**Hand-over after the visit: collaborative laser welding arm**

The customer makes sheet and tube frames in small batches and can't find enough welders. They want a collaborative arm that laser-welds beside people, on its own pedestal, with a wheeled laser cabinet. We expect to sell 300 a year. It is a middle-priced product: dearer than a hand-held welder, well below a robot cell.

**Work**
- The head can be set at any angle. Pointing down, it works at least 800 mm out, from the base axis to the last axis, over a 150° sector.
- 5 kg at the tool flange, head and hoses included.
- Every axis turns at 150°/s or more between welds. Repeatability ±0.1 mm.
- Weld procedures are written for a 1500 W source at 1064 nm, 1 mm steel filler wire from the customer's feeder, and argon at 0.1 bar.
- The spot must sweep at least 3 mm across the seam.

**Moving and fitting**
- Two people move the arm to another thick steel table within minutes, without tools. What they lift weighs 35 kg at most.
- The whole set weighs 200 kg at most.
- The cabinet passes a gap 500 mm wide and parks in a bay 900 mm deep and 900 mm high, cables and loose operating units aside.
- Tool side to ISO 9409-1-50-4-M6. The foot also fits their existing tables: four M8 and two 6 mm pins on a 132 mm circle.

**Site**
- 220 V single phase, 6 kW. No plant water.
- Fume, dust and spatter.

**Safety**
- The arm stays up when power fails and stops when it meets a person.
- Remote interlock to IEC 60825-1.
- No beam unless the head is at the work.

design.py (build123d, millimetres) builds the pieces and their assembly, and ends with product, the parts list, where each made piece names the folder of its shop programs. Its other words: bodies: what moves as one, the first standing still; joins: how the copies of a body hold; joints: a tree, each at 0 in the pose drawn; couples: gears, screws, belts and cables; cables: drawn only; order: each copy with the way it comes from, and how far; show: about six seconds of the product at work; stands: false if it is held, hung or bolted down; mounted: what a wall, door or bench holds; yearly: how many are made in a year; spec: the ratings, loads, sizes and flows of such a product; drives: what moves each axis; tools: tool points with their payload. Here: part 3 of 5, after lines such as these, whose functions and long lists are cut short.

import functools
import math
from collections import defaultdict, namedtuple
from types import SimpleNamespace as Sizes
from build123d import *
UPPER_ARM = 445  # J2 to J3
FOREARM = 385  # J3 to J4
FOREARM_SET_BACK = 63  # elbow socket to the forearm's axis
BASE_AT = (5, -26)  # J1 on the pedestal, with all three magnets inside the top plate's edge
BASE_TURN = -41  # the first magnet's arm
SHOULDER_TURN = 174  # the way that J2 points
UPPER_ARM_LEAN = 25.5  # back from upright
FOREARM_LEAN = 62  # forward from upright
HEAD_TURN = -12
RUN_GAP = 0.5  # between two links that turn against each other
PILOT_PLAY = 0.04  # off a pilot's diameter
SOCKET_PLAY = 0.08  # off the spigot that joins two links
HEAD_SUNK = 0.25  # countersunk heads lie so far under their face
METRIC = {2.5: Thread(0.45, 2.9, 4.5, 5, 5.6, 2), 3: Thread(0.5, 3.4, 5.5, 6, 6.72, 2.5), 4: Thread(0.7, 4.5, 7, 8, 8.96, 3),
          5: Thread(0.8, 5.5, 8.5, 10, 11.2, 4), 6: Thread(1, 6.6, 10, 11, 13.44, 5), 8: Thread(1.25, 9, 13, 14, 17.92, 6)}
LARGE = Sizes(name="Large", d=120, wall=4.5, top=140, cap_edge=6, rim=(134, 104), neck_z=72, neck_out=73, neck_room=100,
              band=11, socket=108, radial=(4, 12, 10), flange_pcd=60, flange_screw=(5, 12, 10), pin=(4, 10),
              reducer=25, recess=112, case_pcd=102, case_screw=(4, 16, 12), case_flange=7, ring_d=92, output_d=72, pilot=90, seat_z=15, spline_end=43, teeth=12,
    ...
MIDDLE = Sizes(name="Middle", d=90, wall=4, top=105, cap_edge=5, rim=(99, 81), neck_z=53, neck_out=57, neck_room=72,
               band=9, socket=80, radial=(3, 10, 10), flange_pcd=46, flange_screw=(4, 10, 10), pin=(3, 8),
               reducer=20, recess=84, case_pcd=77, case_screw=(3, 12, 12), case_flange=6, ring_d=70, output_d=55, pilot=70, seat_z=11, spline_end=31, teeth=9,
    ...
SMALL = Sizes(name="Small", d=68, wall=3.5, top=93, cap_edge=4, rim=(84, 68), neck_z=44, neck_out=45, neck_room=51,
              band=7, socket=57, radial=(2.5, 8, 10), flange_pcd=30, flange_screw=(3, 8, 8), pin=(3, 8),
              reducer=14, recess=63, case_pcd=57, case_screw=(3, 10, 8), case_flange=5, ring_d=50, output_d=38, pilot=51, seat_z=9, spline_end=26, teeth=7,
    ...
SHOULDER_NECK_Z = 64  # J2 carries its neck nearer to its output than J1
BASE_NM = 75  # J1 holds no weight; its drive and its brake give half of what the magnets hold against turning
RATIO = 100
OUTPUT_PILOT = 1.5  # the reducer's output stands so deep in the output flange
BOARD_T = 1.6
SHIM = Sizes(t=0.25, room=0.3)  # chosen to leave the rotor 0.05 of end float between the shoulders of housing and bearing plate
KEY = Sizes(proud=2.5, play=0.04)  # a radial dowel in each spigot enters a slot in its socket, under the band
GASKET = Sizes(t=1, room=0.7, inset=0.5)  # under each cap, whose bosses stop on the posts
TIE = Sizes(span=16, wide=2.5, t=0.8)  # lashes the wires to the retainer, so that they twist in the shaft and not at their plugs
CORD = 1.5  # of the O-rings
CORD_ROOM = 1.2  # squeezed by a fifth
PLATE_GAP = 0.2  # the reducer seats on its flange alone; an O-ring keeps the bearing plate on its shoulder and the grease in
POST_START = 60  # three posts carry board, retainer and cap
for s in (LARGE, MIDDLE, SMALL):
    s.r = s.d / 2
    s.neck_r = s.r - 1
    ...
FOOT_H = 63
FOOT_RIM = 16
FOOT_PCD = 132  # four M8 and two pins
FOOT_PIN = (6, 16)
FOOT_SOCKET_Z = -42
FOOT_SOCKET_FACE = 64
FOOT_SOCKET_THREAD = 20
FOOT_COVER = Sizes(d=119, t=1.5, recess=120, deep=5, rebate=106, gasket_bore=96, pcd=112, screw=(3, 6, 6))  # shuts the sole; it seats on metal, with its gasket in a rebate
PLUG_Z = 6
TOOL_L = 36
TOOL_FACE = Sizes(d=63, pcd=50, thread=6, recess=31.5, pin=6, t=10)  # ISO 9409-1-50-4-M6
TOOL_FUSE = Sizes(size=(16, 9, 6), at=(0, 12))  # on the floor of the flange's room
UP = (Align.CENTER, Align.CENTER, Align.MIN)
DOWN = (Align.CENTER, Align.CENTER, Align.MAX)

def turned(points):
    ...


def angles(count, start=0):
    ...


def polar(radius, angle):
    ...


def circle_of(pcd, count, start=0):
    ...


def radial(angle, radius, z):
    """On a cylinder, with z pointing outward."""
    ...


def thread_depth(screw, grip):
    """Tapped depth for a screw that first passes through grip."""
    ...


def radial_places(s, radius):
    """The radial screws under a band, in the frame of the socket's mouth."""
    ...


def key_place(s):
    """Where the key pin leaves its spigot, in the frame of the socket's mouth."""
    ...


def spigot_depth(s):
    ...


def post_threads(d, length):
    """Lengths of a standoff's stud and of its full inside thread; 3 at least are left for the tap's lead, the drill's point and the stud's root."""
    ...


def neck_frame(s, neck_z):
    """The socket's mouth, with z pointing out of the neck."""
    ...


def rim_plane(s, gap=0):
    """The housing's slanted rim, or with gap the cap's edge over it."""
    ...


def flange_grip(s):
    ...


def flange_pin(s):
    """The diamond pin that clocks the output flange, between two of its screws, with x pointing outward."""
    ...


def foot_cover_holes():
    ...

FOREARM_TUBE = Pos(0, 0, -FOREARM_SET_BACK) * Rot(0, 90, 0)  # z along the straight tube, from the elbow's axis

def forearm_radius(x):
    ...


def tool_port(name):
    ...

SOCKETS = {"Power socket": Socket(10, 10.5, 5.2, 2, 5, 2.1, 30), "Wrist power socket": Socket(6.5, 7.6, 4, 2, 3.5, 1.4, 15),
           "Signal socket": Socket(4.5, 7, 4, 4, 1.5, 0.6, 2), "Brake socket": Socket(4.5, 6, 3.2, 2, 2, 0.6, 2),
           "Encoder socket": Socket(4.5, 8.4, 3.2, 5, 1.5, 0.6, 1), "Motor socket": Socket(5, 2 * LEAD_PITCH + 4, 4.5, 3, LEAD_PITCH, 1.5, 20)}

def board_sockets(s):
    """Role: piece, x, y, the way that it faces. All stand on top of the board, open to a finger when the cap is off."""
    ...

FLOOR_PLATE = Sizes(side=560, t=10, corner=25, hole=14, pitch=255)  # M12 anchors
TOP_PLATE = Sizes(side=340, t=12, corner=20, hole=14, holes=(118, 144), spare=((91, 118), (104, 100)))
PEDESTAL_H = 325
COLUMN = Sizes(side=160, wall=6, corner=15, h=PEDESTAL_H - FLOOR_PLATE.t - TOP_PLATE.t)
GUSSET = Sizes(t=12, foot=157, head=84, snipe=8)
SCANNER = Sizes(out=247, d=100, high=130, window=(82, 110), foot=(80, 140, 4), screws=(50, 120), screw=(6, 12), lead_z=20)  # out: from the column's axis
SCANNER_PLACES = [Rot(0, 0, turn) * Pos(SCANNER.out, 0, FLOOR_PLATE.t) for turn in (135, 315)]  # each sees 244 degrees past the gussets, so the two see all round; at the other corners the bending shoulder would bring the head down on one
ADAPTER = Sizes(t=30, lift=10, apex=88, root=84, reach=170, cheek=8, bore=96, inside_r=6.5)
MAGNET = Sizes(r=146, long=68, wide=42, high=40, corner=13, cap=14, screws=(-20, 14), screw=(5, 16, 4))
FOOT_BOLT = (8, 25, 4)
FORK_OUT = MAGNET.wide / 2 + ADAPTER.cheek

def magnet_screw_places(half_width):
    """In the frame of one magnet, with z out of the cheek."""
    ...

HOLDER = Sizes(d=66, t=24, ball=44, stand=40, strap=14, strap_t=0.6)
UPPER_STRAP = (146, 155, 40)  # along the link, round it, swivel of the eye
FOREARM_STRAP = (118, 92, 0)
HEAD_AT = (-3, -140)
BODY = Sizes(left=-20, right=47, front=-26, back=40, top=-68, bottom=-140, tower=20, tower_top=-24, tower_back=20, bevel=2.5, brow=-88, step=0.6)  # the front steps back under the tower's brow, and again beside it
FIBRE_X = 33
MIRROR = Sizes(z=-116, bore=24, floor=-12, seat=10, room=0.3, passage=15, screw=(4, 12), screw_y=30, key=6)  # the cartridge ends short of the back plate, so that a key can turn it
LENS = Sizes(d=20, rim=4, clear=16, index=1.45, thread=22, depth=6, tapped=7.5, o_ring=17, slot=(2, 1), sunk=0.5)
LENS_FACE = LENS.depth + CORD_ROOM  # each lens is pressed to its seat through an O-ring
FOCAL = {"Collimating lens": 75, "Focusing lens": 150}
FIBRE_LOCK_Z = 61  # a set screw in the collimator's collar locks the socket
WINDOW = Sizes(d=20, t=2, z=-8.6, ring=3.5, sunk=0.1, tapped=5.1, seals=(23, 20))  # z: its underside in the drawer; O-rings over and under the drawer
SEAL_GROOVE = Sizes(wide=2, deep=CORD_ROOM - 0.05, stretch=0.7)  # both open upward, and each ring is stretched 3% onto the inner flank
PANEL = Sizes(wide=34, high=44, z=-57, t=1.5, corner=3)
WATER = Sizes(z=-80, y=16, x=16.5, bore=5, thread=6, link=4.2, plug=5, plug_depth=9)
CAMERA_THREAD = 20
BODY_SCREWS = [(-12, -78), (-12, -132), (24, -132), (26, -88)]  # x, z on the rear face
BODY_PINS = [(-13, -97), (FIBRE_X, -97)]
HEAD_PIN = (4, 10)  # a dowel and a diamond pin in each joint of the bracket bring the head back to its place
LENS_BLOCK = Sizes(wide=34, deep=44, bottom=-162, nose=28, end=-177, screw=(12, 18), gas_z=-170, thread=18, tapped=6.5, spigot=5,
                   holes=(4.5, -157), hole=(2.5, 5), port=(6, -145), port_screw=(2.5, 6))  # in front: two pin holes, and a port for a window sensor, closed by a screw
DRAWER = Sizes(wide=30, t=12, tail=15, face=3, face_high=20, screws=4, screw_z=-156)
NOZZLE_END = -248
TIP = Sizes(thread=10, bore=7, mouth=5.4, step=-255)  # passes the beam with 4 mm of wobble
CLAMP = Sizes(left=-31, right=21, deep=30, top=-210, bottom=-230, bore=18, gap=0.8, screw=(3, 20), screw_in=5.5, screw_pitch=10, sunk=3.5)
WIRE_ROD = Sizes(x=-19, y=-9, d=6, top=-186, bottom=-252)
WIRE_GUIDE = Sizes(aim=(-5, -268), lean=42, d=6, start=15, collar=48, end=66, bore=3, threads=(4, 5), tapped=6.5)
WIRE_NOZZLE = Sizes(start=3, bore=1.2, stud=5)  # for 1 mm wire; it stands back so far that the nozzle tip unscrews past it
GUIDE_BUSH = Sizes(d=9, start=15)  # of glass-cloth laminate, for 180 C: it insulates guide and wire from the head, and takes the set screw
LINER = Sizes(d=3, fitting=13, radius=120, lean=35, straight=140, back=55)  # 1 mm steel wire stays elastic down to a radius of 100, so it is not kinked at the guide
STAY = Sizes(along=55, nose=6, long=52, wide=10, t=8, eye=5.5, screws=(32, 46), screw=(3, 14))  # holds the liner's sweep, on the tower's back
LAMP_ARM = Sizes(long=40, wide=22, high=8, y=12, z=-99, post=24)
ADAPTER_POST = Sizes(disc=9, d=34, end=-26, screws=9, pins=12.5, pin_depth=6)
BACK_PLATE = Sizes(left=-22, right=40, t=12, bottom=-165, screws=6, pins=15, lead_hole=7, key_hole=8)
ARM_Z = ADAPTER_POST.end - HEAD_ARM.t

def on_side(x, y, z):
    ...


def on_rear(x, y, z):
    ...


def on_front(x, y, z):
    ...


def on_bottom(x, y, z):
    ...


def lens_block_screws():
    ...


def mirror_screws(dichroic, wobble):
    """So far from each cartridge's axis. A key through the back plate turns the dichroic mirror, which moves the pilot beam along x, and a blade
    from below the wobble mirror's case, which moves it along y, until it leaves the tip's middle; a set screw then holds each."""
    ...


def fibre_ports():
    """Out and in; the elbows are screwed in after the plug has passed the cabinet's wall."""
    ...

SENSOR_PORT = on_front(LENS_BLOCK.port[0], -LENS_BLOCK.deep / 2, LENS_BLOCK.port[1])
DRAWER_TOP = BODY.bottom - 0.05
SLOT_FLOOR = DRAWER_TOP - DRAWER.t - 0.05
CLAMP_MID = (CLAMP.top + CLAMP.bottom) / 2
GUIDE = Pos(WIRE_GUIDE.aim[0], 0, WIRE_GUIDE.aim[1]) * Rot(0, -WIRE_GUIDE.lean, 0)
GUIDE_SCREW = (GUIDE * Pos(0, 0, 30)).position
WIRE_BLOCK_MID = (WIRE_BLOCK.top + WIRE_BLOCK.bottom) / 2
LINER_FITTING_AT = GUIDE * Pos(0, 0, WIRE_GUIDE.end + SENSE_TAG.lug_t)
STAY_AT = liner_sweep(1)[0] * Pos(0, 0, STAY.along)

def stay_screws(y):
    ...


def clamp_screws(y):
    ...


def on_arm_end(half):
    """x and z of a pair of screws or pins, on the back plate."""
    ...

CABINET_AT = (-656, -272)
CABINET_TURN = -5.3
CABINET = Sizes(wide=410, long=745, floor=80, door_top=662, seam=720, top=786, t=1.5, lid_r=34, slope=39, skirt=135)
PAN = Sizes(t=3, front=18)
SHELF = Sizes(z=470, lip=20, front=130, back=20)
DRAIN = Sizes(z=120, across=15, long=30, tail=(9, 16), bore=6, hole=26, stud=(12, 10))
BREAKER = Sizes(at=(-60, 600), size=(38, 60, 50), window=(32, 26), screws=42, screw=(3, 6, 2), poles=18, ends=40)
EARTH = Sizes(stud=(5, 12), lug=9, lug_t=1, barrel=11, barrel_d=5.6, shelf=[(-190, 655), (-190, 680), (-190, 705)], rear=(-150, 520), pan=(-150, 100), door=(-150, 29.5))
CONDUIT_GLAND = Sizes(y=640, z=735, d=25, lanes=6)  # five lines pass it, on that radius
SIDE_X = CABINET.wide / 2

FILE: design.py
def make_drain_cock():
    k = DRAIN
    with BuildPart() as cock:
        with BuildSketch():
            RegularPolygon(k.across / 2, 6, major_radius=False)
        extrude(amount=k.long)
        Cylinder(k.tail[0] / 2, k.long + k.tail[1], align=UP)
        Cylinder(k.stud[0] / 2, k.stud[1], align=DOWN)
        with Locations((0, -k.across / 2, k.long)):
            Box(4, 9, 18, align=DOWN)  # its handle
        with Locations((0, 0, k.long + k.tail[1])):
            Hole(k.bore / 2, k.tail[1])
    return cock.part


SCREEN_TILT = Pos(-12, -8, 96) * Rot(70, 0, 0)


def make_monitor():
    with BuildPart() as monitor:
        add(turned([(0, 0), (38, 0), (38, 4), (9, 9), (7, 9), (7, 84), (0, 84)]))
        with Locations(SCREEN_TILT):
            Box(168, 114, 20)
            with Locations((0, 4, 10)):
                Box(140, 86, 3, mode=Mode.SUBTRACT)
            with Locations(*[(16 * k, -48, 10) for k in range(-3, 4)]):
                Cylinder(2.5, 2)
    return monitor.part


def make_tablet():
    with BuildPart() as tablet:
        with BuildSketch():
            RectangleRounded(200, 140, 16)
        extrude(amount=26)
        chamfer(tablet.edges().group_by(Axis.Z)[0], 8)
        with BuildSketch(Plane.XY.offset(20)):
            RectangleRounded(200, 140, 16)
            RectangleRounded(198, 138, 15, mode=Mode.SUBTRACT)
        extrude(amount=0.8, mode=Mode.SUBTRACT)  # seam under the bezel
        with BuildSketch(Plane.XZ.offset(70), Plane.XZ.offset(-60)):
            RectangleRounded(130, 28, 12)
        extrude(amount=-10, mode=Mode.SUBTRACT)  # finger scoops
        with Locations(on_rear(60, 69, 17)):
            Cone(3, 2.4, 16, align=UP)  # the lead's sleeve
        with Locations((-8, 0, 26)):
            Box(150, 108, 2, mode=Mode.SUBTRACT)
        with Locations((82, 48, 26)):
            add(turned([(0, 0), (7, 0), (7, 8), (10, 8), (10, 17, 2), (0, 17)]))
    return tablet.part


def make_pendant():
    with BuildPart() as pendant:
        with BuildSketch():
            RectangleRounded(108, 54, 9)
        extrude(amount=24)
        with BuildSketch(Plane.XY.offset(6)):
            with Locations((-58, 0)):
                RectangleRounded(26, 46, 8)
            with Locations((-61, 0)):
                SlotOverall(32, 9, rotation=90, mode=Mode.SUBTRACT)
        extrude(amount=8)
        with BuildSketch(Plane.XY.offset(24)):
            with Locations((-25, 0)):
                RectangleRounded(48, 47, 4)
        extrude(amount=0.6)  # face plate
        with Locations((-7, 0, 24)):
            Cylinder(1.5, 2, align=UP)  # lamp
        with Locations(on_side(53, 0, 12)):
            Cone(6, 4.5, 15, align=UP)  # the lead's sleeve
        with Locations((-34, 0, 24)):
            add(turned([(0, 0), (7, 0), (7, 6), (11, 6), (11, 15, 2), (0, 15)]))
        with Locations((-11, -14, 24), (-11, 14, 24)):
            Cylinder(5.5, 12, align=UP)
        with Locations((25, 0, 24)):
            add(turned([(0, 0), (23, 0), (23, 7), (18, 10), (18, 18, 1), (0, 18)]))
        with Locations((33, -10, 42)):
            Cylinder(2.5, 9, align=UP)
        with Locations(on_front(-11, -27, 12)):
            Cylinder(5.5, 2.5, align=UP)  # enabling button
    return pendant.part


# ---------------------------------------------------------------- where each copy stands, on which body, and when it goes in
PIECES, PLACES, BODIES, JOINS = {}, defaultdict(list), defaultdict(list), []
FLIP = Rot(180, 0, 0)
ALUMINIUM, CASTING, STEEL, SHEET = "aluminium 6061-T6", "aluminium A356", "mild steel S235", "steel DC01"
WHITE, GREEN, GREY, CABINET_GREY = "#f1f2f4 paint", "#9ad648 plastic", "#8f9bab paint", "#b9bdbf paint"


def made(name, material, finish, folder=None, **more):
    PIECES[name] = {"folder": folder or name.lower().replace(" ", "_"), "material": material, "finish": finish, **more}
    return name


def bought(name, what, material, finish, grams, **more):
    PIECES[name] = {"bought": what, "material": material, "finish": finish, "grams": grams, **more}
    return name


def standard(name, what, **more):
    PIECES[name] = {"bought": what, **more}
    return name


def cap_screw(spec):
    return standard(f"Screw M{spec[0]}x{spec[1]}", f"ISO4762 M{spec[0]}x{spec[1]}")


def sunk_screw(spec):
    return standard(f"Countersunk screw M{spec[0]}x{spec[1]}", f"ISO10642 M{spec[0]}x{spec[1]}")


def set_screw(d, length):
    return standard(f"Set screw M{d}x{length}", f"ISO4026 M{d}x{length}")


def xyz(v):
    return [round(c, 4) for c in v]


def point(frame, *p):
    return xyz((frame * Pos(*p)).position)


def way(frame, *v):
    return xyz((frame * Pos(*v)).position - frame.position)


def thread(d, place, depth, male=False, pitch=None):
    """From the face at place, against its z."""
    return {"male": male, "d": d, "pitch": pitch or METRIC[d].pitch, "from": point(place, 0, 0, 0), "to": point(place, 0, 0, -depth)}


def put(name, place, body):
    PLACES[name].append(place)
    BODIES[body].append(f"{name}-{len(PLACES[name])}")
    return BODIES[body][-1]


def step(copies, frame, direction, travel):
    return {"put": [copies] if isinstance(copies, str) else list(copies), "from": way(frame, *direction), "travel": travel}


def first(*copies):
    return {"put": list(copies)}


def group(name, steps):
    return {"group": name, "steps": steps}


def drive_in(name, places, body, travel=40):
    """Screws whose z points out of the work; those that come the same way share a step."""
    steps = {}
    for place in places:
        steps.setdefault(tuple(round(c, 3) for c in way(place, 0, 0, 1)), step([], place, (0, 0, 1), travel))["put"].append(put(name, place, body))
    return list(steps.values())


def join(a, b, how):
    JOINS.append([a, b, how])


def frame_at(origin, x, z):
    return Location(Plane(origin, x_dir=x, z_dir=z))


ABOVE, BELOW, WORLD = (0, 0, 1), (0, 0, -1), Location()

# the chain of frames
UPRIGHT = Vector(0, 0, 1)
ASIDE = Vector(*polar(1, SHOULDER_TURN))
BACK = Vector(*polar(1, SHOULDER_TURN - 90))
ALONG_UPPER_ARM = BACK * math.sin(math.radians(UPPER_ARM_LEAN)) + UPRIGHT * math.cos(math.radians(UPPER_ARM_LEAN))
ALONG_FOREARM = -BACK * math.sin(math.radians(FOREARM_LEAN)) + UPRIGHT * math.cos(math.radians(FOREARM_LEAN))
MOUNT = Pos(*BASE_AT, PEDESTAL_H) * Rot(0, 0, BASE_TURN)
ADAPTER_AT = MOUNT * Pos(0, 0, ADAPTER.lift)
FOOT_AT = ADAPTER_AT * Pos(0, 0, ADAPTER.t + FOOT_H)
J1 = frame_at(FOOT_AT.position + UPRIGHT * RUN_GAP, ASIDE, UPRIGHT)
J2 = frame_at((J1 * neck_frame(LARGE, LARGE.neck_z)).position + ASIDE * RUN_GAP, ALONG_UPPER_ARM, ASIDE)
UPPER_ARM_AT = J2 * neck_frame(LARGE, SHOULDER_NECK_Z)
ELBOW = J2.position + ASIDE * SHOULDER_NECK_Z + ALONG_UPPER_ARM * UPPER_ARM
J3 = frame_at(ELBOW - ASIDE * MIDDLE.neck_z, -ALONG_UPPER_ARM, ASIDE)
FOREARM_AT = frame_at(J3.position - ASIDE * RUN_GAP, ALONG_FOREARM, ASIDE)
WRIST = FOREARM_AT.position - ASIDE * FOREARM_SET_BACK + ALONG_FOREARM * FOREARM

WRIST_STEP = SMALL.neck_z + RUN_GAP + SMALL.neck_out  # J4 to J5, and J5 to J6
J4 = frame_at(WRIST + ASIDE * SMALL.neck_z, -ALONG_FOREARM, -ASIDE)
J5 = frame_at(WRIST + ASIDE * WRIST_STEP - BACK * SMALL.neck_z, -ASIDE, BACK)
J6 = frame_at(WRIST + (ASIDE - BACK) * WRIST_STEP - UPRIGHT * SMALL.neck_z, BACK, UPRIGHT)
TOOL_AT = Pos(J6.position - UPRIGHT * RUN_GAP) * Rot(0, 0, HEAD_TURN)
TOOL_FACE_AT = TOOL_AT * Pos(0, 0, -TOOL_L)
HEAD = TOOL_FACE_AT * Pos(*HEAD_AT)
WRIST_NECK = neck_frame(SMALL, SMALL.neck_z)

# name, size, housing, its frame and body, the socket that takes the output and its body, the angle as drawn, the limit.
# All angles are 0 with the arm upright and the tool flange facing aside.
Axle = namedtuple("Axle", "name s housing neck_z at body socket output_body drawn limit")
AXES = [Axle("base", LARGE, "Base housing", LARGE.neck_z, J1, "shoulder", FOOT_AT, "ground", SHOULDER_TURN - BASE_TURN - 180, 175),
        Axle("shoulder", LARGE, "Shoulder housing", SHOULDER_NECK_Z, J2, "upper arm", J1 * neck_frame(LARGE, LARGE.neck_z), "shoulder", UPPER_ARM_LEAN, 175),
        Axle("elbow", MIDDLE, "Elbow housing", MIDDLE.neck_z, J3, "upper arm", FOREARM_AT, "forearm", UPPER_ARM_LEAN + FOREARM_LEAN, 160),
        Axle("wrist 1", SMALL, "Wrist housing", SMALL.neck_z, J4, "forearm", J5 * WRIST_NECK, "wrist 1 link", FOREARM_LEAN - 90, 175),
        Axle("wrist 2", SMALL, "Wrist housing", SMALL.neck_z, J5, "wrist 1 link", J6 * WRIST_NECK, "wrist 2 link", 90, 175),
        Axle("flange", SMALL, "Wrist housing", SMALL.neck_z, J6, "wrist 2 link", TOOL_AT, "tool", 0, 175)]
BODIES["ground"] = []
HINGES, DRIVES, COUPLES, CAPS = [], [], [], []


def standoff(d, length):
    stud, hole = post_threads(d, length)
    return bought(f"Standoff M{d}x{length}", f"male-female hexagon standoff M{d} x {length} + {stud:g}, brass, tapped {hole:g} deep, with dry locking patch", "brass", "brass", round(0.15 * length + 0.3, 1),
                  threads=[thread(d, WORLD, stud, True), thread(d, Pos(0, 0, length), hole)])


def dowel(spec):
    return standard(f"Dowel {spec[0]}x{spec[1]}", f"ISO2338 {spec[0]}x{spec[1]}")


def diamond_pin(d, length):
    return bought(f"Diamond pin {d}x{length}", f"diamond locating pin {d} x {length}, hardened and ground, shank u6 to press into a reamed H7 hole", "bearing steel", "bright steel", round(d * d * length / 200, 1))


def key_pin(s, socket, body, spigot):
    """Presses the key pin into a spigot; gives the step."""
    place = socket * key_place(s)
    pin = put(dowel(s.pin), place * Pos(0, 0, KEY.proud - s.pin[1]), body)
    join(pin, spigot, "press")
    return step(pin, place, ABOVE, 15)


def build_joint(a):
    """One joint, built and tested on the bench."""
    s, at, n, spin = a.s, a.at, a.s.name, f"{a.name} rotor"
    fixed = lambda name, place=WORLD: put(name, at * place, a.body)
    spinning = lambda name, place=WORLD: put(name, at * place, spin)
    reducer = f"strain wave reducer {s.reducer}, high-torque series, {RATIO} to 1, {s.gear_nm[0]} N m mean, with crossed roller bearing"
    motor = f"frameless torque motor {s.stator} x {s.stack}, 48 V, {s.motor_nm} N m, 3000 rpm"
    brake_name, brake_nm = ("Base", BASE_NM / RATIO) if a.name == "base" else (n, s.brake_nm)
    brake = f"spring-applied hollow shaft brake {s.brake[0]}, {brake_nm} N m, 24 V, {s.brake_w} W to lift and {0.16 * s.brake_w:.1f} W to hold"
    encoder = f"dual magnetic ring encoder {s.encoder}, absolute 19 bit, 3.3 V"
    out = a.socket * Pos(0, 0, RUN_GAP)
    g = s.grams

    case = fixed(made(a.housing, CASTING, WHITE, threads=housing_threads(s)))
    shim = fixed(bought(f"{n} bearing shim", f"shim ring {s.bearing_d - 4} x {s.bearing_d} x {SHIM.t}", "spring steel", "bright steel", round(s.bearing_d / 80, 1)), Pos(0, 0, s.wall_z + s.bearing_w + SHIM.room - SHIM.t))
    stator = fixed(bought(f"{n} stator", motor, "laminated silicon steel and copper", "copper", g[5]))
    shaft = spinning(made(f"{n} rotor shaft", "alloy steel 42CrMo4", "bright steel"))
    rotor = spinning(bought(f"{n} rotor", motor, "steel ring with neodymium magnets", "nickel", g[6]))
    bush = spinning(bought(f"{n} tail bush", f"wrapped plain bush {s.tube} x {s.shaft_bore} x 10, PTFE lined", "bronze", "bronze", 2))
    bearings = [(spinning(standard(f"{n} bearing inner ring", f"BEARING {s.bearing[0]}"), Pos(0, 0, z)), fixed(standard(f"{n} bearing outer ring", f"BEARING {s.bearing[0]}"), Pos(0, 0, z)))
                for z in (s.front_bearing_z, s.wall_z)]
    plate = fixed(made(f"{n} bearing plate", ALUMINIUM, "aluminium"))
    o_ring = fixed(standard(f"O-ring {s.o_ring}x{CORD}", f"ORING {s.o_ring}x{CORD}"), Pos(0, 0, s.spline_end - PLATE_GAP + CORD_ROOM / 2))
    seal = fixed(bought(f"{n} shaft seal", f"shaft seal {s.shaft} x {s.seal[0]} x {s.seal[1]}, NBR", "rubber NBR", "black rubber", 2), Pos(0, 0, s.spline_end))
    inner_seal = put(bought(f"{n} inner seal", f"shaft seal {s.journal} x {s.inner_seal[0]} x {s.inner_seal[1]}, NBR", "rubber NBR", "black rubber", 1.5), out * on_bottom(0, 0, s.seat_z + 1 + s.inner_seal[1]), a.output_body)
    clip = spinning(bought(f"{n} circlip", f"shaft circlip DIN 471 {s.nose} x {s.clip[0]}", "spring steel", "blackened steel", round(s.nose / 15, 1), flexible=True), Pos(0, 0, s.clip_z))
    outer = fixed(bought(f"{n} output bearing outer ring", reducer, "bearing steel", "grey steel", g[0]))
    inner = put(bought(f"{n} output bearing inner ring", reducer, "bearing steel", "bright steel", g[1],
                       threads=[thread(s.flange_screw[0], on_bottom(x, y, -RUN_GAP - OUTPUT_PILOT), thread_depth(s.flange_screw, flange_grip(s))) for x, y in circle_of(s.flange_pcd, s.flange_screw[2])]), out, a.output_body)
    spline = fixed(bought(f"{n} circular spline", reducer, "ductile iron", "grey steel", g[2]))
    cup = put(bought(f"{n} flexspline", reducer, "alloy steel", "bright steel", g[3]), out, a.output_body)
    generator = spinning(bought(f"{n} wave generator", reducer, "bearing steel", "bright steel", g[4]))
    flange = put(made(f"{n} output flange", "aluminium 7075-T6", "aluminium", threads=[thread(s.radial[0], p, spigot_depth(s)) for p in radial_places(s, s.socket / 2)]), a.socket, a.output_body)
    tube = put(made(f"{n} hollow shaft", "steel C45", "bright steel"), a.socket, a.output_body)
    coil = fixed(bought(f"{brake_name} brake", brake, "steel and copper", "blackened steel", g[7]))
    disc = spinning(bought(f"{brake_name} brake disc", brake, "steel with friction lining", "grey steel", round(g[7] / 10)))
    motor_ring = spinning(bought(f"{n} motor code ring", encoder, "steel with magnetic rubber", "blackened steel", round(s.encoder / 3)))
    output_ring = put(bought(f"{n} output code ring", encoder, "steel with magnetic rubber", "blackened steel", round(s.encoder / 6)), out, a.output_body)
    reader = fixed(bought(f"{n} encoder board", encoder, "FR4", "#1d6b35 plastic", round(s.brake[0] / 6)))
    board = fixed(made(f"{n} drive board", "FR4", "#1d6b35 plastic"), Pos(0, 0, s.board_z))
    sockets = [fixed(bought(name, f"{name.lower()} with keyed plug, side entry, {SOCKETS[name].poles} poles, {SOCKETS[name].amps} A", "PA6", "#e8dfc4 plastic", round(math.prod(SOCKETS[name][:3]) / 500, 1)), Pos(x, y, s.board_z + BOARD_T) * Rot(0, 0, turn))
               for name, x, y, turn in board_sockets(s).values()]
    grommet = fixed(bought(f"{n} grommet", f"rubber grommet for a {s.board_hole} mm hole in {BOARD_T} mm", "rubber EPDM", "black rubber", 0.4), Pos(0, 0, s.board_z))
    tie = fixed(bought(f"{n} cable tie", f"cable tie {TIE.wide} x 100", "PA6", "#ecebe4 plastic", 0.2, flexible=True), Pos(s.tie_x, 0, s.retainer_z))
    pad = fixed(bought(f"Wire pad {s.pad} mm", f"self-adhesive rubber pad 6 x {TIE.span} x {s.pad}", "rubber EPDM", "black rubber", round(0.12 * s.pad, 1)), Pos(s.tie_x, 0, s.retainer_z - s.pad))
    gasket = fixed(made(f"{n} cap gasket", "foam", "#c9ccc8 plastic"), rim_plane(s).location)  # closed-cell EPDM, self-adhesive
    diamond = put(diamond_pin(*s.pin), a.socket * flange_pin(s) * Pos(0, 0, -OUTPUT_PILOT), a.output_body)
    key = key_pin(s, a.socket, a.output_body, flange)
    retainer = fixed(made(f"{n} cable retainer", "stainless steel 304", "stainless steel"), Pos(0, 0, s.retainer_z))
    cap = fixed(made(f"{n} cap", "ABS", GREEN))
    posts = circle_of(2 * s.post_r, 3, POST_START)

    # Stator and magnets are set in epoxy; the other bonds are a medium retaining compound, which a puller breaks.
    for one, other, how in [(stator, case, "glue"), (rotor, shaft, "glue"), (bush, shaft, "press"), (seal, plate, "press"), (tube, flange, "glue"), (generator, shaft, "glue"), (motor_ring, shaft, "glue"), (output_ring, tube, "glue"),
                            *[(ring_in, shaft, "press") for ring_in, _ in bearings], *[(socket, board, "solder") for socket in sockets],
                            (inner_seal, cup, "press"), (clip, shaft, "snap"), (diamond, flange, "press"), (gasket, case, "glue"), (grommet, board, "snap"), (tie, retainer, "tie"), (pad, retainer, "glue")]:
        join(one, other, how)
    HINGES.append({"name": spin, "type": "hinge", "on": a.body, "moves": spin, "at": point(at, 0, 0, s.front_bearing_z + s.bearing_w / 2), "axis": way(at, *BELOW)})
    limit = BASE_NM if a.name == "base" else s.peak
    DRIVES.append({"joint": a.name, "by": [stator, rotor], "rated": min(s.rated, limit), "peak": limit, "speed": 180, "brake": True})
    COUPLES.append({"follows": spin, "drive": a.name, "ratio": -RATIO, "between": [generator, cup], "unit": True})
    cap_screws = standard(f"Cap screw M{s.cap_screw[0]}x{s.cap_screw[1]}", f"ISO10642 M{s.cap_screw[0]}x{s.cap_screw[1]} with dry locking patch", finish="#9ad648 paint")
    CAPS.extend([group(f"{a.name} retainer", [first(retainer), step(pad, at, BELOW, 10)]), step(f"@{a.name} retainer", at, ABOVE, 30), {"put": [tie], "in_place": "tied"},
                 step(gasket, at, ABOVE, 50), step(cap, at, ABOVE, 50), *drive_in(cap_screws, [at * Pos(x, y, s.top - HEAD_SUNK) for x, y in posts], a.body, 20)])
    return [group(f"{a.name} rotor", [first(shaft), step(bush, at, ABOVE, 20), step(rotor, at, ABOVE, s.top), step(bearings[0], at, BELOW, 50), step(bearings[1], at, ABOVE, 50)]),
            group(f"{a.name} bearing plate", [first(plate), step(seal, at, BELOW, 15), step(o_ring, at, BELOW, 15)]),
            group(f"{a.name} output", [first(flange), step(diamond, at, ABOVE, 15), step(tube, at, BELOW, s.top), key]),
            group(f"{a.name} reducer", [first(outer, inner, spline, cup), step(inner_seal, at, ABOVE, 40)]),
            group(f"{a.name} board", [first(board), *[step(socket, at, ABOVE, 15) for socket in sockets], step(grommet, at, BELOW, 15)]),
            group(f"{a.name} joint", [
                first(case), step(shim, at, BELOW, s.top), step(stator, at, BELOW, s.top), step(f"@{a.name} rotor", at, BELOW, s.top), step(f"@{a.name} bearing plate", at, BELOW, s.top),
                step(generator, at, BELOW, s.top), step(clip, at, BELOW, s.top), step(f"@{a.name} reducer", at, BELOW, s.top),
                *drive_in(cap_screw(s.case_screw), [at * on_bottom(x, y, s.seat_z - s.case_flange) for x, y in circle_of(s.case_pcd, s.case_screw[2], 180 / s.case_screw[2])], a.body),
                step(f"@{a.name} output", at, BELOW, s.top),
                *drive_in(cap_screw(s.flange_screw), [a.socket * on_bottom(x, y, -OUTPUT_PILOT - flange_grip(s)) for x, y in circle_of(s.flange_pcd, s.flange_screw[2])], a.output_body),
                step([coil, disc], at, ABOVE, 60), step(motor_ring, at, ABOVE, 50), step(output_ring, at, ABOVE, 50), step(reader, at, ABOVE, 50),
                *drive_in(cap_screw(s.brake_screw), [at * Pos(x, y, s.reader_z + BOARD_T) for x, y in circle_of(s.brake_pcd, 3, POST_START)], a.body, 60),
                *drive_in(standoff(*s.post[:2]), [at * Pos(x, y, s.brake_z) for x, y in posts], a.body, 60),
                step(f"@{a.name} board", at, ABOVE, 40),
                *drive_in(standoff(s.post[0], s.post[2]), [at * Pos(x, y, s.board_z + BOARD_T) for x, y in posts], a.body, 30)])]


def housing_threads(s):
    return [*[thread(s.case_screw[0], on_bottom(x, y, s.seat_z), thread_depth(s.case_screw, s.case_flange)) for x, y in circle_of(s.case_pcd, s.case_screw[2], 180 / s.case_screw[2])]]


def close_socket(s, socket, body, on, white=False):
    """The radial screws of one join, and the band that is stretched over them."""
    screws = drive_in(sunk_screw(s.radial), [socket * p for p in radial_places(s, s.groove_r - HEAD_SUNK)], body, 20)
    name = made("White band", "rubber NBR", "#eceded plastic", "small_band") if white else made(f"{s.name} band", "rubber NBR", GREEN)
    band = put(name, socket, body)
    join(band, on, "press")  # stretched over the screws
    return [*screws, {"put": [band], "in_place": "opened"}]


def build_pedestal():
    black = "#17181a paint"
    floor = put(made("Floor plate", STEEL, black), WORLD, "ground")
    column = put(made("Column", STEEL, black), Pos(0, 0, FLOOR_PLATE.t), "ground")
    top = put(made("Top plate", STEEL, black), Pos(0, 0, PEDESTAL_H - TOP_PLATE.t), "ground")
    steps = [first(floor), step(column, WORLD, ABOVE, 50), step(top, WORLD, ABOVE, 50)]
    for plate in (floor, top):
        join(column, plate, "weld")  # MAG fillet welds
    for turn in angles(4):
        gusset = put(made("Gusset", STEEL, black), Rot(0, 0, turn) * on_front(COLUMN.side / 2, GUSSET.t / 2, FLOOR_PLATE.t), "ground")
        steps.append(step(gusset, Rot(0, 0, turn), (1, 0, 0), 220))
        for other in (floor, column, top):
            join(gusset, other, "weld")
    scanner = bought("Area scanner", "safety laser scanner 24 V, 275 degrees, protective field 5.5 m, two safe outputs, with foot and M12 plug", "aluminium", "#e3b51e paint", 1200)
    steps += [step(put(scanner, place, "ground"), place, (1, 0, 0), 200) for place in SCANNER_PLACES]
    steps += drive_in(cap_screw(SCANNER.screw), [place * Pos(i * SCANNER.screws[0] / 2, k * SCANNER.screws[1] / 2, SCANNER.foot[2]) for place in SCANNER_PLACES for i in (-1, 1) for k in (-1, 1)], "ground")
    return steps


def build_magnet_base():
    """One magnet lies over holes of the top plate and keeps 88% of its pull. Against tipping they hold 345 N m: the stretched arm asks 116, and 180 when
    J2's brake falls in. Against turning they hold 150 N m at a friction of 0.2: J1's drive gives 75 at most, and so does its brake."""
    adapter = put(made("Magnet adapter", ALUMINIUM, "aluminium"), ADAPTER_AT, "ground")
    steps, unit = [first(adapter)], "switchable permanent magnet 1.8 kN with lever and detent"
    for k, turn in enumerate(angles(3), 1):
        at = MOUNT * Rot(0, 0, turn) * Pos(MAGNET.r, 0, 0)
        body = put(bought("Magnet", unit, "steel", "nickel", 850, threads=[thread(MAGNET.screw[0], p, 10) for p in magnet_screw_places(MAGNET.wide / 2)]), at, "ground")
        cap = put(bought("Magnet cap", unit, "aluminium", "#d8303c paint", 70), at, "ground")
        lever = put(bought("Magnet lever", unit, "steel", "#141414 plastic", 110), at, f"lever {k}")
        steps += [step([body, cap, lever], at, ABOVE, 70), *drive_in(cap_screw(MAGNET.screw), [at * p for p in magnet_screw_places(FORK_OUT)], "ground", 20)]
        HINGES.append({"name": f"magnet {k}", "type": "hinge", "on": "ground", "moves": f"lever {k}", "at": point(at, 0, 0, MAGNET.high + MAGNET.cap / 2), "axis": ABOVE, "range": [0, 180], "holds_by": [lever, cap]})
        join(body, "Top plate-1", "magnet")
    pins = [put(standard("Dowel 6x16", "ISO2338 6x16"), ADAPTER_AT * Pos(x, y, ADAPTER.t - FOOT_PIN[1] / 2), "ground") for x, y in circle_of(FOOT_PCD, 2, 90)]
    for pin in pins:
        join(pin, adapter, "press")
    foot = put(made("Foot", ALUMINIUM, WHITE), FOOT_AT, "ground")
    seat = FOOT_AT * Pos(0, 0, FOOT_COVER.deep - FOOT_H)
    gasket = put(made("Foot gasket", "foam", "#c9ccc8 plastic"), seat * Pos(0, 0, GASKET.room - GASKET.t), "ground")  # closed-cell EPDM, self-adhesive
    cover = put(made("Foot cover", SHEET, CABINET_GREY), seat * Pos(0, 0, -FOOT_COVER.t), "ground")
    join(gasket, cover, "glue")
    shut_foot = [group("foot cover", [first(cover), step(gasket, WORLD, ABOVE, 10)]),
                 group("foot", [first(foot), step("@foot cover", WORLD, BELOW, 15),
                                *drive_in(cap_screw(FOOT_COVER.screw), [seat * on_bottom(x, y, -FOOT_COVER.t) for x, y in foot_cover_holes()], "ground", 20)])]
    connector = "screw-locked connector, panel socket M20 with keyed plug and hood, 48 V 30 A and bus"
    socket = put(bought("Base socket", connector, "brass", "nickel", 40, threads=[thread(FOOT_SOCKET_THREAD, WORLD, 12, True, 1.5), thread(FOOT_SOCKET_THREAD, Pos(0, 0, PLUG_Z + 8), 8, True, 1)]), BASE_SOCKET, "ground")
    plug = put(bought("Base plug", connector, "PA6", "#1b1c1e plastic", 140, threads=[thread(FOOT_SOCKET_THREAD, FLIP, 9, pitch=1)]), BASE_SOCKET * Pos(0, 0, PLUG_Z), "ground")
    steps += [step(pins, WORLD, ABOVE, 20), step("@foot", WORLD, ABOVE, 40),
              *drive_in(cap_screw(FOOT_BOLT), [FOOT_AT * Pos(x, y, FOOT_RIM - FOOT_H - 6.5) for x, y in circle_of(FOOT_PCD, 4, 45)], "ground", 80),
              step(socket, BASE_SOCKET, ABOVE, 30), step(plug, BASE_SOCKET, ABOVE, 30)]
    return [*shut_foot, group("magnet base", steps), step("@magnet base", WORLD, ABOVE, 50)]


BASE_SOCKET = FOOT_AT * radial(180, FOOT_SOCKET_FACE, FOOT_SOCKET_Z)
TOOL_FUSE_AT = TOOL_AT * Pos(*TOOL_FUSE.at, TOOL_FACE.t + 4 - TOOL_L)


def build_arm():
    steps = [s for a in AXES for s in build_joint(a)]
    upper = put(made("Upper arm", CASTING, WHITE), UPPER_ARM_AT, "upper arm")
    fore = put(made("Forearm", CASTING, WHITE), FOREARM_AT, "forearm")
    tool = put(made("Tool flange", ALUMINIUM, "#d9dbde paint"), TOOL_AT, "tool")
    ports = [put(bought("Teach button", "push button M10, 24 V", "stainless steel", "stainless steel", 6, threads=[thread(10, WORLD, 7, True, 1)]), TOOL_AT * tool_port("Teach button"), "tool"),
             put(bought("Tool socket", "circular connector M8 A, 4 pins, panel, 60 V", "brass", "nickel", 5, threads=[thread(8, WORLD, 7, True, 1)]), TOOL_AT * tool_port("Tool socket"), "tool")]
    fuse = put(bought("Tool fuse", "resettable fuse 2 A, 60 V, in a holder with a keyed plug for the tool flange's leads", "PA6", "#e8dfc4 plastic", 2), TOOL_FUSE_AT, "tool")
    join(fuse, tool, "glue")
    elbow_neck = J3 * neck_frame(MIDDLE, MIDDLE.neck_z)
    return [*steps,
            group("shoulder", [first("@base joint"), step("@shoulder joint", J2, ABOVE, 40), *close_socket(LARGE, AXES[1].socket, "shoulder", "Base housing-1")]),
            group("upper arm", [first(upper), key_pin(LARGE, UPPER_ARM_AT, "upper arm", upper), key_pin(MIDDLE, elbow_neck, "upper arm", upper)]),
            group("forearm", [first(fore), key_pin(SMALL, J4 * WRIST_NECK, "forearm", fore)]),
            step("@shoulder", J1, ABOVE, 40), *close_socket(LARGE, FOOT_AT, "ground", "Foot-1"),
            step("@upper arm", UPPER_ARM_AT, ABOVE, 40), *close_socket(LARGE, UPPER_ARM_AT, "upper arm", "Shoulder housing-1"),
            step("@elbow joint", UPPER_ARM_AT, ABOVE, 40), *close_socket(MIDDLE, elbow_neck, "upper arm", "Elbow housing-1"),
            step("@forearm", J3, BELOW, 40), *close_socket(MIDDLE, FOREARM_AT, "forearm", fore),
            step("@wrist 1 joint", FOREARM_AT, (1, 0, 0), 40), *close_socket(SMALL, J4 * WRIST_NECK, "forearm", "Wrist housing-1", white=True),
            step("@wrist 2 joint", J4, BELOW, 40), *close_socket(SMALL, AXES[3].socket, "wrist 1 link", "Wrist housing-2"),
            step("@flange joint", J5, BELOW, 40), *close_socket(SMALL, AXES[4].socket, "wrist 2 link", "Wrist housing-3"),
            group("tool flange", [first(tool), step(fuse, TOOL_AT, ABOVE, 30), *[step(p, TOOL_AT * tool_port(p[:-2]), ABOVE, 20) for p in ports]]),
            step("@tool flange", J6, BELOW, 40), *close_socket(SMALL, TOOL_AT, "tool", tool), *CAPS]


LAMP_ARM_AT = HEAD * Pos(BODY.right, LAMP_ARM.y, LAMP_ARM.z)
LAMP_AT = LAMP_ARM_AT * Pos(LAMP_ARM.post, -4, LAMP_ARM.high / 2)
FIBRE_AT = HEAD * Pos(FIBRE_X, 0, BODY.top + 65) * Rot(0, 0, 90)
FITTINGS = [on_side(BODY.right, -WATER.y, WATER.z), on_side(BODY.right, WATER.y, WATER.z), on_side(LENS_BLOCK.nose / 2, 0, LENS_BLOCK.gas_z + 2) * Rot(0, 0, -70)]


def build_head():
    b, k = BODY, LENS_BLOCK
    on = lambda name, place=WORLD: put(name, HEAD * place, "tool")
    fine = lambda d, place, depth, male=False: thread(d, place, depth, male, 1)
    lens = lambda name: bought(name, f"fused silica lens 20 mm, plano-convex, f {FOCAL[name]} mm, coated for 1064 nm", "glass", "clear", 3)
    lens_seats = [on_bottom(FIBRE_X, 0, b.top), Pos(0, 0, b.bottom)]
    body = on(made("Head body", ALUMINIUM, GREY, threads=[fine(LENS.thread, Pos(FIBRE_X, 0, b.top), LENS.tapped), fine(LENS.thread, on_bottom(0, 0, b.bottom), LENS.tapped)]))
    panel = on(made("Head panel", "acrylic", "#66708a plastic"), on_front(0, b.front + PANEL.t + 0.5, PANEL.z))
    camera = on(bought("Camera", "industrial camera 12 V with lens, M20 x 1", "aluminium", "#4d5568 paint", 80, threads=[fine(CAMERA_THREAD, WORLD, 6, True)]), Pos(0, 0, b.tower_top))
    lenses = [on(lens(name), seat * Pos(0, 0, LENS_FACE)) for name, seat in zip(FOCAL, lens_seats)]
    cushions = [on(standard(f"O-ring {LENS.o_ring}x{CORD}", f"ORING {LENS.o_ring}x{CORD}"), seat * Pos(0, 0, LENS.depth + CORD_ROOM / 2)) for seat in lens_seats]
    lens_ring = on(made("Lens ring", ALUMINIUM, "aluminium", threads=[fine(LENS.thread, FLIP, LENS.depth - LENS.sunk, True)]), Pos(0, 0, b.bottom + LENS.sunk))
    tube = on(made("Collimator tube", ALUMINIUM, GREY, threads=[fine(LENS.thread, Pos(0, 0, -2), LENS.depth - 2, True)]), Pos(FIBRE_X, 0, b.top))
    qbh = "QBH fibre connector, water cooled, 2 kW"
    socket = put(bought("Fibre socket", qbh, "stainless steel", "stainless steel", 70, threads=[fine(18, WORLD, 6, True)]), FIBRE_AT, "tool")
    plug = put(bought("Fibre plug", qbh, "stainless steel", "chrome", 110, threads=[thread(WATER.thread, p, 6) for p in fibre_ports()]), FIBRE_AT, "tool")
    dichroic = on(bought("Dichroic mirror", "dichroic mirror 1064 nm in its cartridge", "aluminium", "blackened steel", 18), on_rear(0, 0, MIRROR.z))
    wobble = on(bought("Wobble mirror", "flat galvanometer 15 V with a 45 degree mirror on its shaft's end, 1 degree each way at 150 Hz", "steel", "blackened steel", 45), Pos(FIBRE_X, 0, MIRROR.z))
    port = on(bought("Port plug", "blanking plug 15 mm", "aluminium", "aluminium", 2), on_side(b.right, 0, MIRROR.z))
    fitting = bought("Elbow fitting", "all-metal miniature swivel elbow M6 for 6 mm hose, with its sealing ring", "brass", "nickel", 9, threads=[thread(6, WORLD, 5, True)])
    lens_block = on(made("Lens block", ALUMINIUM, GREY, threads=[fine(k.thread, on_bottom(0, 0, k.end), k.tapped)]))
    o_ring = lambda bore, z: on(standard(f"O-ring {bore}x{CORD}", f"ORING {bore}x{CORD}"), Pos(0, 0, z))
    drawer = on(made("Window drawer", ALUMINIUM, GREY, threads=[fine(LENS.thread, Pos(0, 0, DRAWER_TOP), WINDOW.tapped)]))
    window = on(bought("Window", f"fused silica window {WINDOW.d} x {WINDOW.t}", "glass", "clear", 1.4), Pos(0, 0, DRAWER_TOP + WINDOW.z))
    window_ring = on(made("Window ring", ALUMINIUM, "aluminium", threads=[fine(LENS.thread, Pos(0, 0, WINDOW.ring), WINDOW.ring, True)]), on_bottom(0, 0, DRAWER_TOP - WINDOW.sunk))
    window_seal, upper_seal, lower_seal = (o_ring(LENS.o_ring, DRAWER_TOP + WINDOW.z - CORD_ROOM / 2), o_ring(WINDOW.seals[0], b.bottom - CORD_ROOM / 2),
                                           o_ring(WINDOW.seals[1], SLOT_FLOOR - SEAL_GROOVE.deep + CORD_ROOM / 2))
    nozzle = on(made("Nozzle tube", "stainless steel 303", "stainless steel", threads=[fine(k.thread, Pos(0, 0, k.end + k.spigot), k.spigot - 1.5, True), fine(TIP.thread, on_bottom(0, 0, NOZZLE_END), 7)]))
    tip = on(made("Nozzle tip", "copper", "copper", threads=[fine(TIP.thread, Pos(0, 0, NOZZLE_END + 6), 4.5, True)]))
    clamp, clamp_cap = on(made("Wire clamp", ALUMINIUM, "aluminium")), on(made("Wire clamp cap", ALUMINIUM, "aluminium"))
    rod = on(made("Wire rod", "stainless steel 303", "stainless steel"), Pos(WIRE_ROD.x, WIRE_ROD.y))
    swivel = on(made("Wire block", ALUMINIUM, "aluminium"))
    g, stud = WIRE_GUIDE, WIRE_NOZZLE.stud
    guide = on(made("Wire guide", "brass C360", "brass"), GUIDE)
    wire_nozzle = on(bought("Wire nozzle", f"wire feed nozzle M{g.threads[0]} for 1.0 mm wire, bore {WIRE_NOZZLE.bore}; others are sold for 0.8 to 1.6", "copper", "copper", 2,
                            threads=[thread(g.threads[0], Pos(0, 0, g.start + stud), stud, True)]), GUIDE)
    liner_fitting = on(bought("Liner fitting", f"push-in fitting M{g.threads[1]}, bored through, for a {LINER.d} mm wire liner", "brass", "nickel", 4, threads=[thread(g.threads[1], WORLD, stud, True)]), LINER_FITTING_AT)
    bush = on(made("Insulating bush", "phenolic laminate", "#b9a780 plastic"), GUIDE)
    tag = on(bought("Sense terminal", f"ring terminal M{g.threads[1]} for the 24 V sense lead, 0.25 mm2", "copper", "tin", 0.6), GUIDE * Pos(0, 0, g.end))
    stay = on(made("Liner stay", "acetal (POM)", "#161616 plastic"), STAY_AT)  # it neither chafes nor earths the sense lead
    lamp_arm = put(made("Lamp arm", ALUMINIUM, "aluminium"), LAMP_ARM_AT, "tool")
    lamp = put(bought("Gooseneck lamp", "gooseneck LED lamp 12 V 3 W, M6 stud", "steel", "#d5d6da paint", 90, threads=[thread(6, WORLD, 7, True)]), LAMP_AT, "tool")
    adapter = put(made("Head adapter", ALUMINIUM, "aluminium"), TOOL_FACE_AT, "tool")
    pin = put(standard("Dowel 6x12", "ISO2338 6x12"), TOOL_FACE_AT * Pos(0, TOOL_FACE.pcd / 2, -ADAPTER_POST.pin_depth), "tool")
    arm = put(made("Head arm", ALUMINIUM, "aluminium"), TOOL_FACE_AT * Pos(0, 0, ARM_Z), "tool")
    plate = on(made("Back plate", ALUMINIUM, "#1c1d22 paint"))
    pins = lambda faces: [put(dowel(HEAD_PIN), faces[0] * Pos(0, 0, -HEAD_PIN[1] / 2), "tool"), put(diamond_pin(*HEAD_PIN), faces[1], "tool")]
    adapter_pins = pins([TOOL_FACE_AT * on_bottom(x, 0, ADAPTER_POST.end) for x in (-ADAPTER_POST.pins, ADAPTER_POST.pins)])
    arm_pins = pins([HEAD * on_front(x, b.back + BACK_PLATE.t, z) for x, z in on_arm_end(BACK_PLATE.pins)])
    body_pins = pins([HEAD * on_rear(x, b.back, z) for x, z in BODY_PINS])
    for one, other, how in [(panel, body, "glue"), (port, body, "glue"), (bush, guide, "glue"), (pin, adapter, "press"), (clamp, nozzle, "clamp"), (clamp_cap, nozzle, "clamp"),
                            *[(p, holder, "press") for pair, holder in ((adapter_pins, adapter), (arm_pins, arm), (body_pins, body)) for p in pair]]:
        join(one, other, how)
    screw = lambda name, places, travel=30: drive_in(name, [HEAD * p for p in places], "tool", travel)
    r, screw_end = WIRE_ROD, (MIRROR.bore - PILOT_PLAY) / 2 + MIRROR.screw[1]
    water_plug = standard("Water plug", f"ISO4026 M{WATER.plug}x6 A4", finish="stainless steel")  # set in thread sealant
    return [group("drawer", [first(drawer), *[step(part, HEAD, ABOVE, 15) for part in (window_seal, window, window_ring, upper_seal)]]),
            group("lens block", [first(lens_block), step(lower_seal, HEAD, ABOVE, 20)]),
            group("wire guide", [first(guide), step(bush, HEAD * GUIDE, BELOW, 40), step(wire_nozzle, HEAD * GUIDE, BELOW, 10), step(tag, HEAD * GUIDE, ABOVE, 10), step(liner_fitting, HEAD * GUIDE, ABOVE, 10)]),
            group("head", [
                first(body), *screw(water_plug, [on_rear(WATER.x, b.back - 1.5, WATER.z)]), step(panel, HEAD, (0, -1, 0), 10), step(port, HEAD, (1, 0, 0), 10), step(body_pins, HEAD, (0, 1, 0), 15), step(dichroic, HEAD, (0, 1, 0), 60),
                step(wobble, HEAD, BELOW, 40), *screw(set_screw(*MIRROR.screw), mirror_screws(screw_end, screw_end), 40),
                step(stay, HEAD, (0, 1, 0), 30), *screw(cap_screw(STAY.screw), [STAY_AT * place for place in stay_screws(STAY.t / 2)]),
                step(camera, HEAD, ABOVE, 20), step(lenses[0], HEAD, ABOVE, 100), step(cushions[0], HEAD, ABOVE, 100), step(tube, HEAD, ABOVE, 120), step([socket, plug], HEAD, ABOVE, 60),
                *screw(set_screw(3, 4), [on_front(FIBRE_X, -13, b.top + FIBRE_LOCK_Z)]), *drive_in(fitting, [FIBRE_AT * p for p in fibre_ports()], "tool", 30),
                step(lenses[1], HEAD, BELOW, 20), step(cushions[1], HEAD, BELOW, 20), step(lens_ring, HEAD, BELOW, 20),
                step("@lens block", HEAD, BELOW, 20), *screw(sunk_screw(k.port_screw), [SENSOR_PORT * Pos(0, 0, -HEAD_SUNK)]),
                *screw(cap_screw((3, 25)), [on_bottom(x, y, k.bottom + 3.5) for x, y in lens_block_screws()], 50), step("@drawer", HEAD, (-1, 0, 0), 40),
                *screw(cap_screw((2.5, 8)), [Pos(-k.wide / 2 - DRAWER.face, y, DRAWER.screw_z) * Rot(0, -90, 0) for y in (-DRAWER.screws, DRAWER.screws)]),
                *screw(fitting, FITTINGS), step(nozzle, HEAD, BELOW, 20), step(tip, HEAD, BELOW, 20), step(clamp_cap, HEAD, (0, 1, 0), 30), step(clamp, HEAD, (0, -1, 0), 30),
                *screw(cap_screw(CLAMP.screw), clamp_screws(CLAMP.sunk - CLAMP.deep / 2)), step(rod, HEAD, BELOW, 80),
                *screw(set_screw(4, 8), [Pos(r.x - (r.d - PILOT_PLAY) / 2 - 8, r.y, CLAMP_MID) * Rot(0, -90, 0)]), step(swivel, HEAD, BELOW, 40), step("@wire guide", HEAD * GUIDE, ABOVE, 60),
                *screw(set_screw(3, 4), [on_front(r.x, r.y - (r.d - PILOT_PLAY) / 2 - 4, WIRE_BLOCK_MID), on_rear(GUIDE_SCREW.X, (GUIDE_BUSH.d - SOCKET_PLAY) / 2 + 4, GUIDE_SCREW.Z)])]),
            group("lamp", [first(lamp_arm), step(lamp, HEAD, ABOVE, 12)]),
            group("head adapter", [first(adapter), step(pin, HEAD, ABOVE, 20), step(adapter_pins, HEAD, BELOW, 15)]),
            group("head arm", [first(arm), step(arm_pins, HEAD, (0, -1, 0), 15)]), step("@head adapter", HEAD, BELOW, 20),
            *drive_in(cap_screw((6, 16)), [TOOL_FACE_AT * on_bottom(x, y, -ADAPTER_POST.disc) for x, y in circle_of(TOOL_FACE.pcd, 4, 45)], "tool"),
            step("@head arm", HEAD, BELOW, 30), *drive_in(cap_screw((6, 20)), [TOOL_FACE_AT * on_bottom(0, y, ARM_Z) for y in (-ADAPTER_POST.screws, ADAPTER_POST.screws)], "tool"),
            step(plate, HEAD, (0, -1, 0), 30), *screw(cap_screw((5, 16)), [on_front(x, b.back + 5.5, z) for x, z in on_arm_end(BACK_PLATE.screws)]),
            step("@head", HEAD, (0, -1, 0), 30), *screw(cap_screw((5, 20)), [on_rear(x, b.back + BACK_PLATE.t, z) for x, z in BODY_SCREWS]),
            step("@lamp", HEAD, (1, 0, 0), 30), *drive_in(cap_screw((4, 45)), [LAMP_ARM_AT * on_side(LAMP_ARM.long, 6, 0)], "tool", 50)]

UPPER_STRAP_AT = UPPER_ARM_AT * Pos(0, 0, UPPER_STRAP[0]) * Rot(0, 0, UPPER_STRAP[1])
FOREARM_STRAP_AT = FOREARM_AT * FOREARM_TUBE * Pos(0, 0, FOREARM_STRAP[0]) * Rot(0, 0, FOREARM_STRAP[1])
FOREARM_STRAP_R = [forearm_radius(FOREARM_STRAP[0] + k * HOLDER.strap / 2) for k in (-1, 1)]


def build_holders():
    steps = []
    for name, at, body, link in (("Upper arm", UPPER_STRAP_AT, "upper arm", "Upper arm-1"), ("Forearm", FOREARM_STRAP_AT, "forearm", "Forearm-1")):
        unit = f"conduit holder NW23 with swivel ball and T-bolt band clamp, for the {name.lower()}"
        strap = put(bought(f"{name} strap", unit, "stainless steel", "stainless steel", 22, flexible=True), at, body)
        holder = put(bought(f"{name} conduit holder", unit, "PA6", "#27352f plastic", 90), at, body)
        join(strap, link, "clamp")
        join(holder, strap, "clamp")
        steps += [{"put": [strap], "in_place": "opened"}, step(holder, at, (1, 0, 0), 30)]
    return steps


CABINET_FRAME = Pos(*CABINET_AT) * Rot(0, 0, CABINET_TURN)
MONITOR_AT = Pos(86, 440, CABINET.top) * Rot(0, 0, -4)
CONDUIT_EXIT = on_side(SIDE_X, CONDUIT_GLAND.y, CONDUIT_GLAND.z)
TABLET_AT = Pos(-85, 265, CABINET.top) * Rot(0, 0, 12)
EARTH_PLACES = {"shelf": [Pos(x, y, SHELF.z + CABINET.t) * Rot(0, 0, 90) for x, y in EARTH.shelf], "pan": [Pos(*EARTH.pan, CABINET.floor + PAN.t) * Rot(0, 0, 90)],
                "door": [Pos(*EARTH.door, CABINET.floor + PAN.t + CABINET.t)], "rear": [on_front(EARTH.rear[0], CABINET.long, EARTH.rear[1])]}
BREAKER_AT = on_rear(BREAKER.at[0], CABINET.long, BREAKER.at[1])
PENDANT_AT = Pos(100, 215, CABINET.top) * Rot(0, 0, 20)
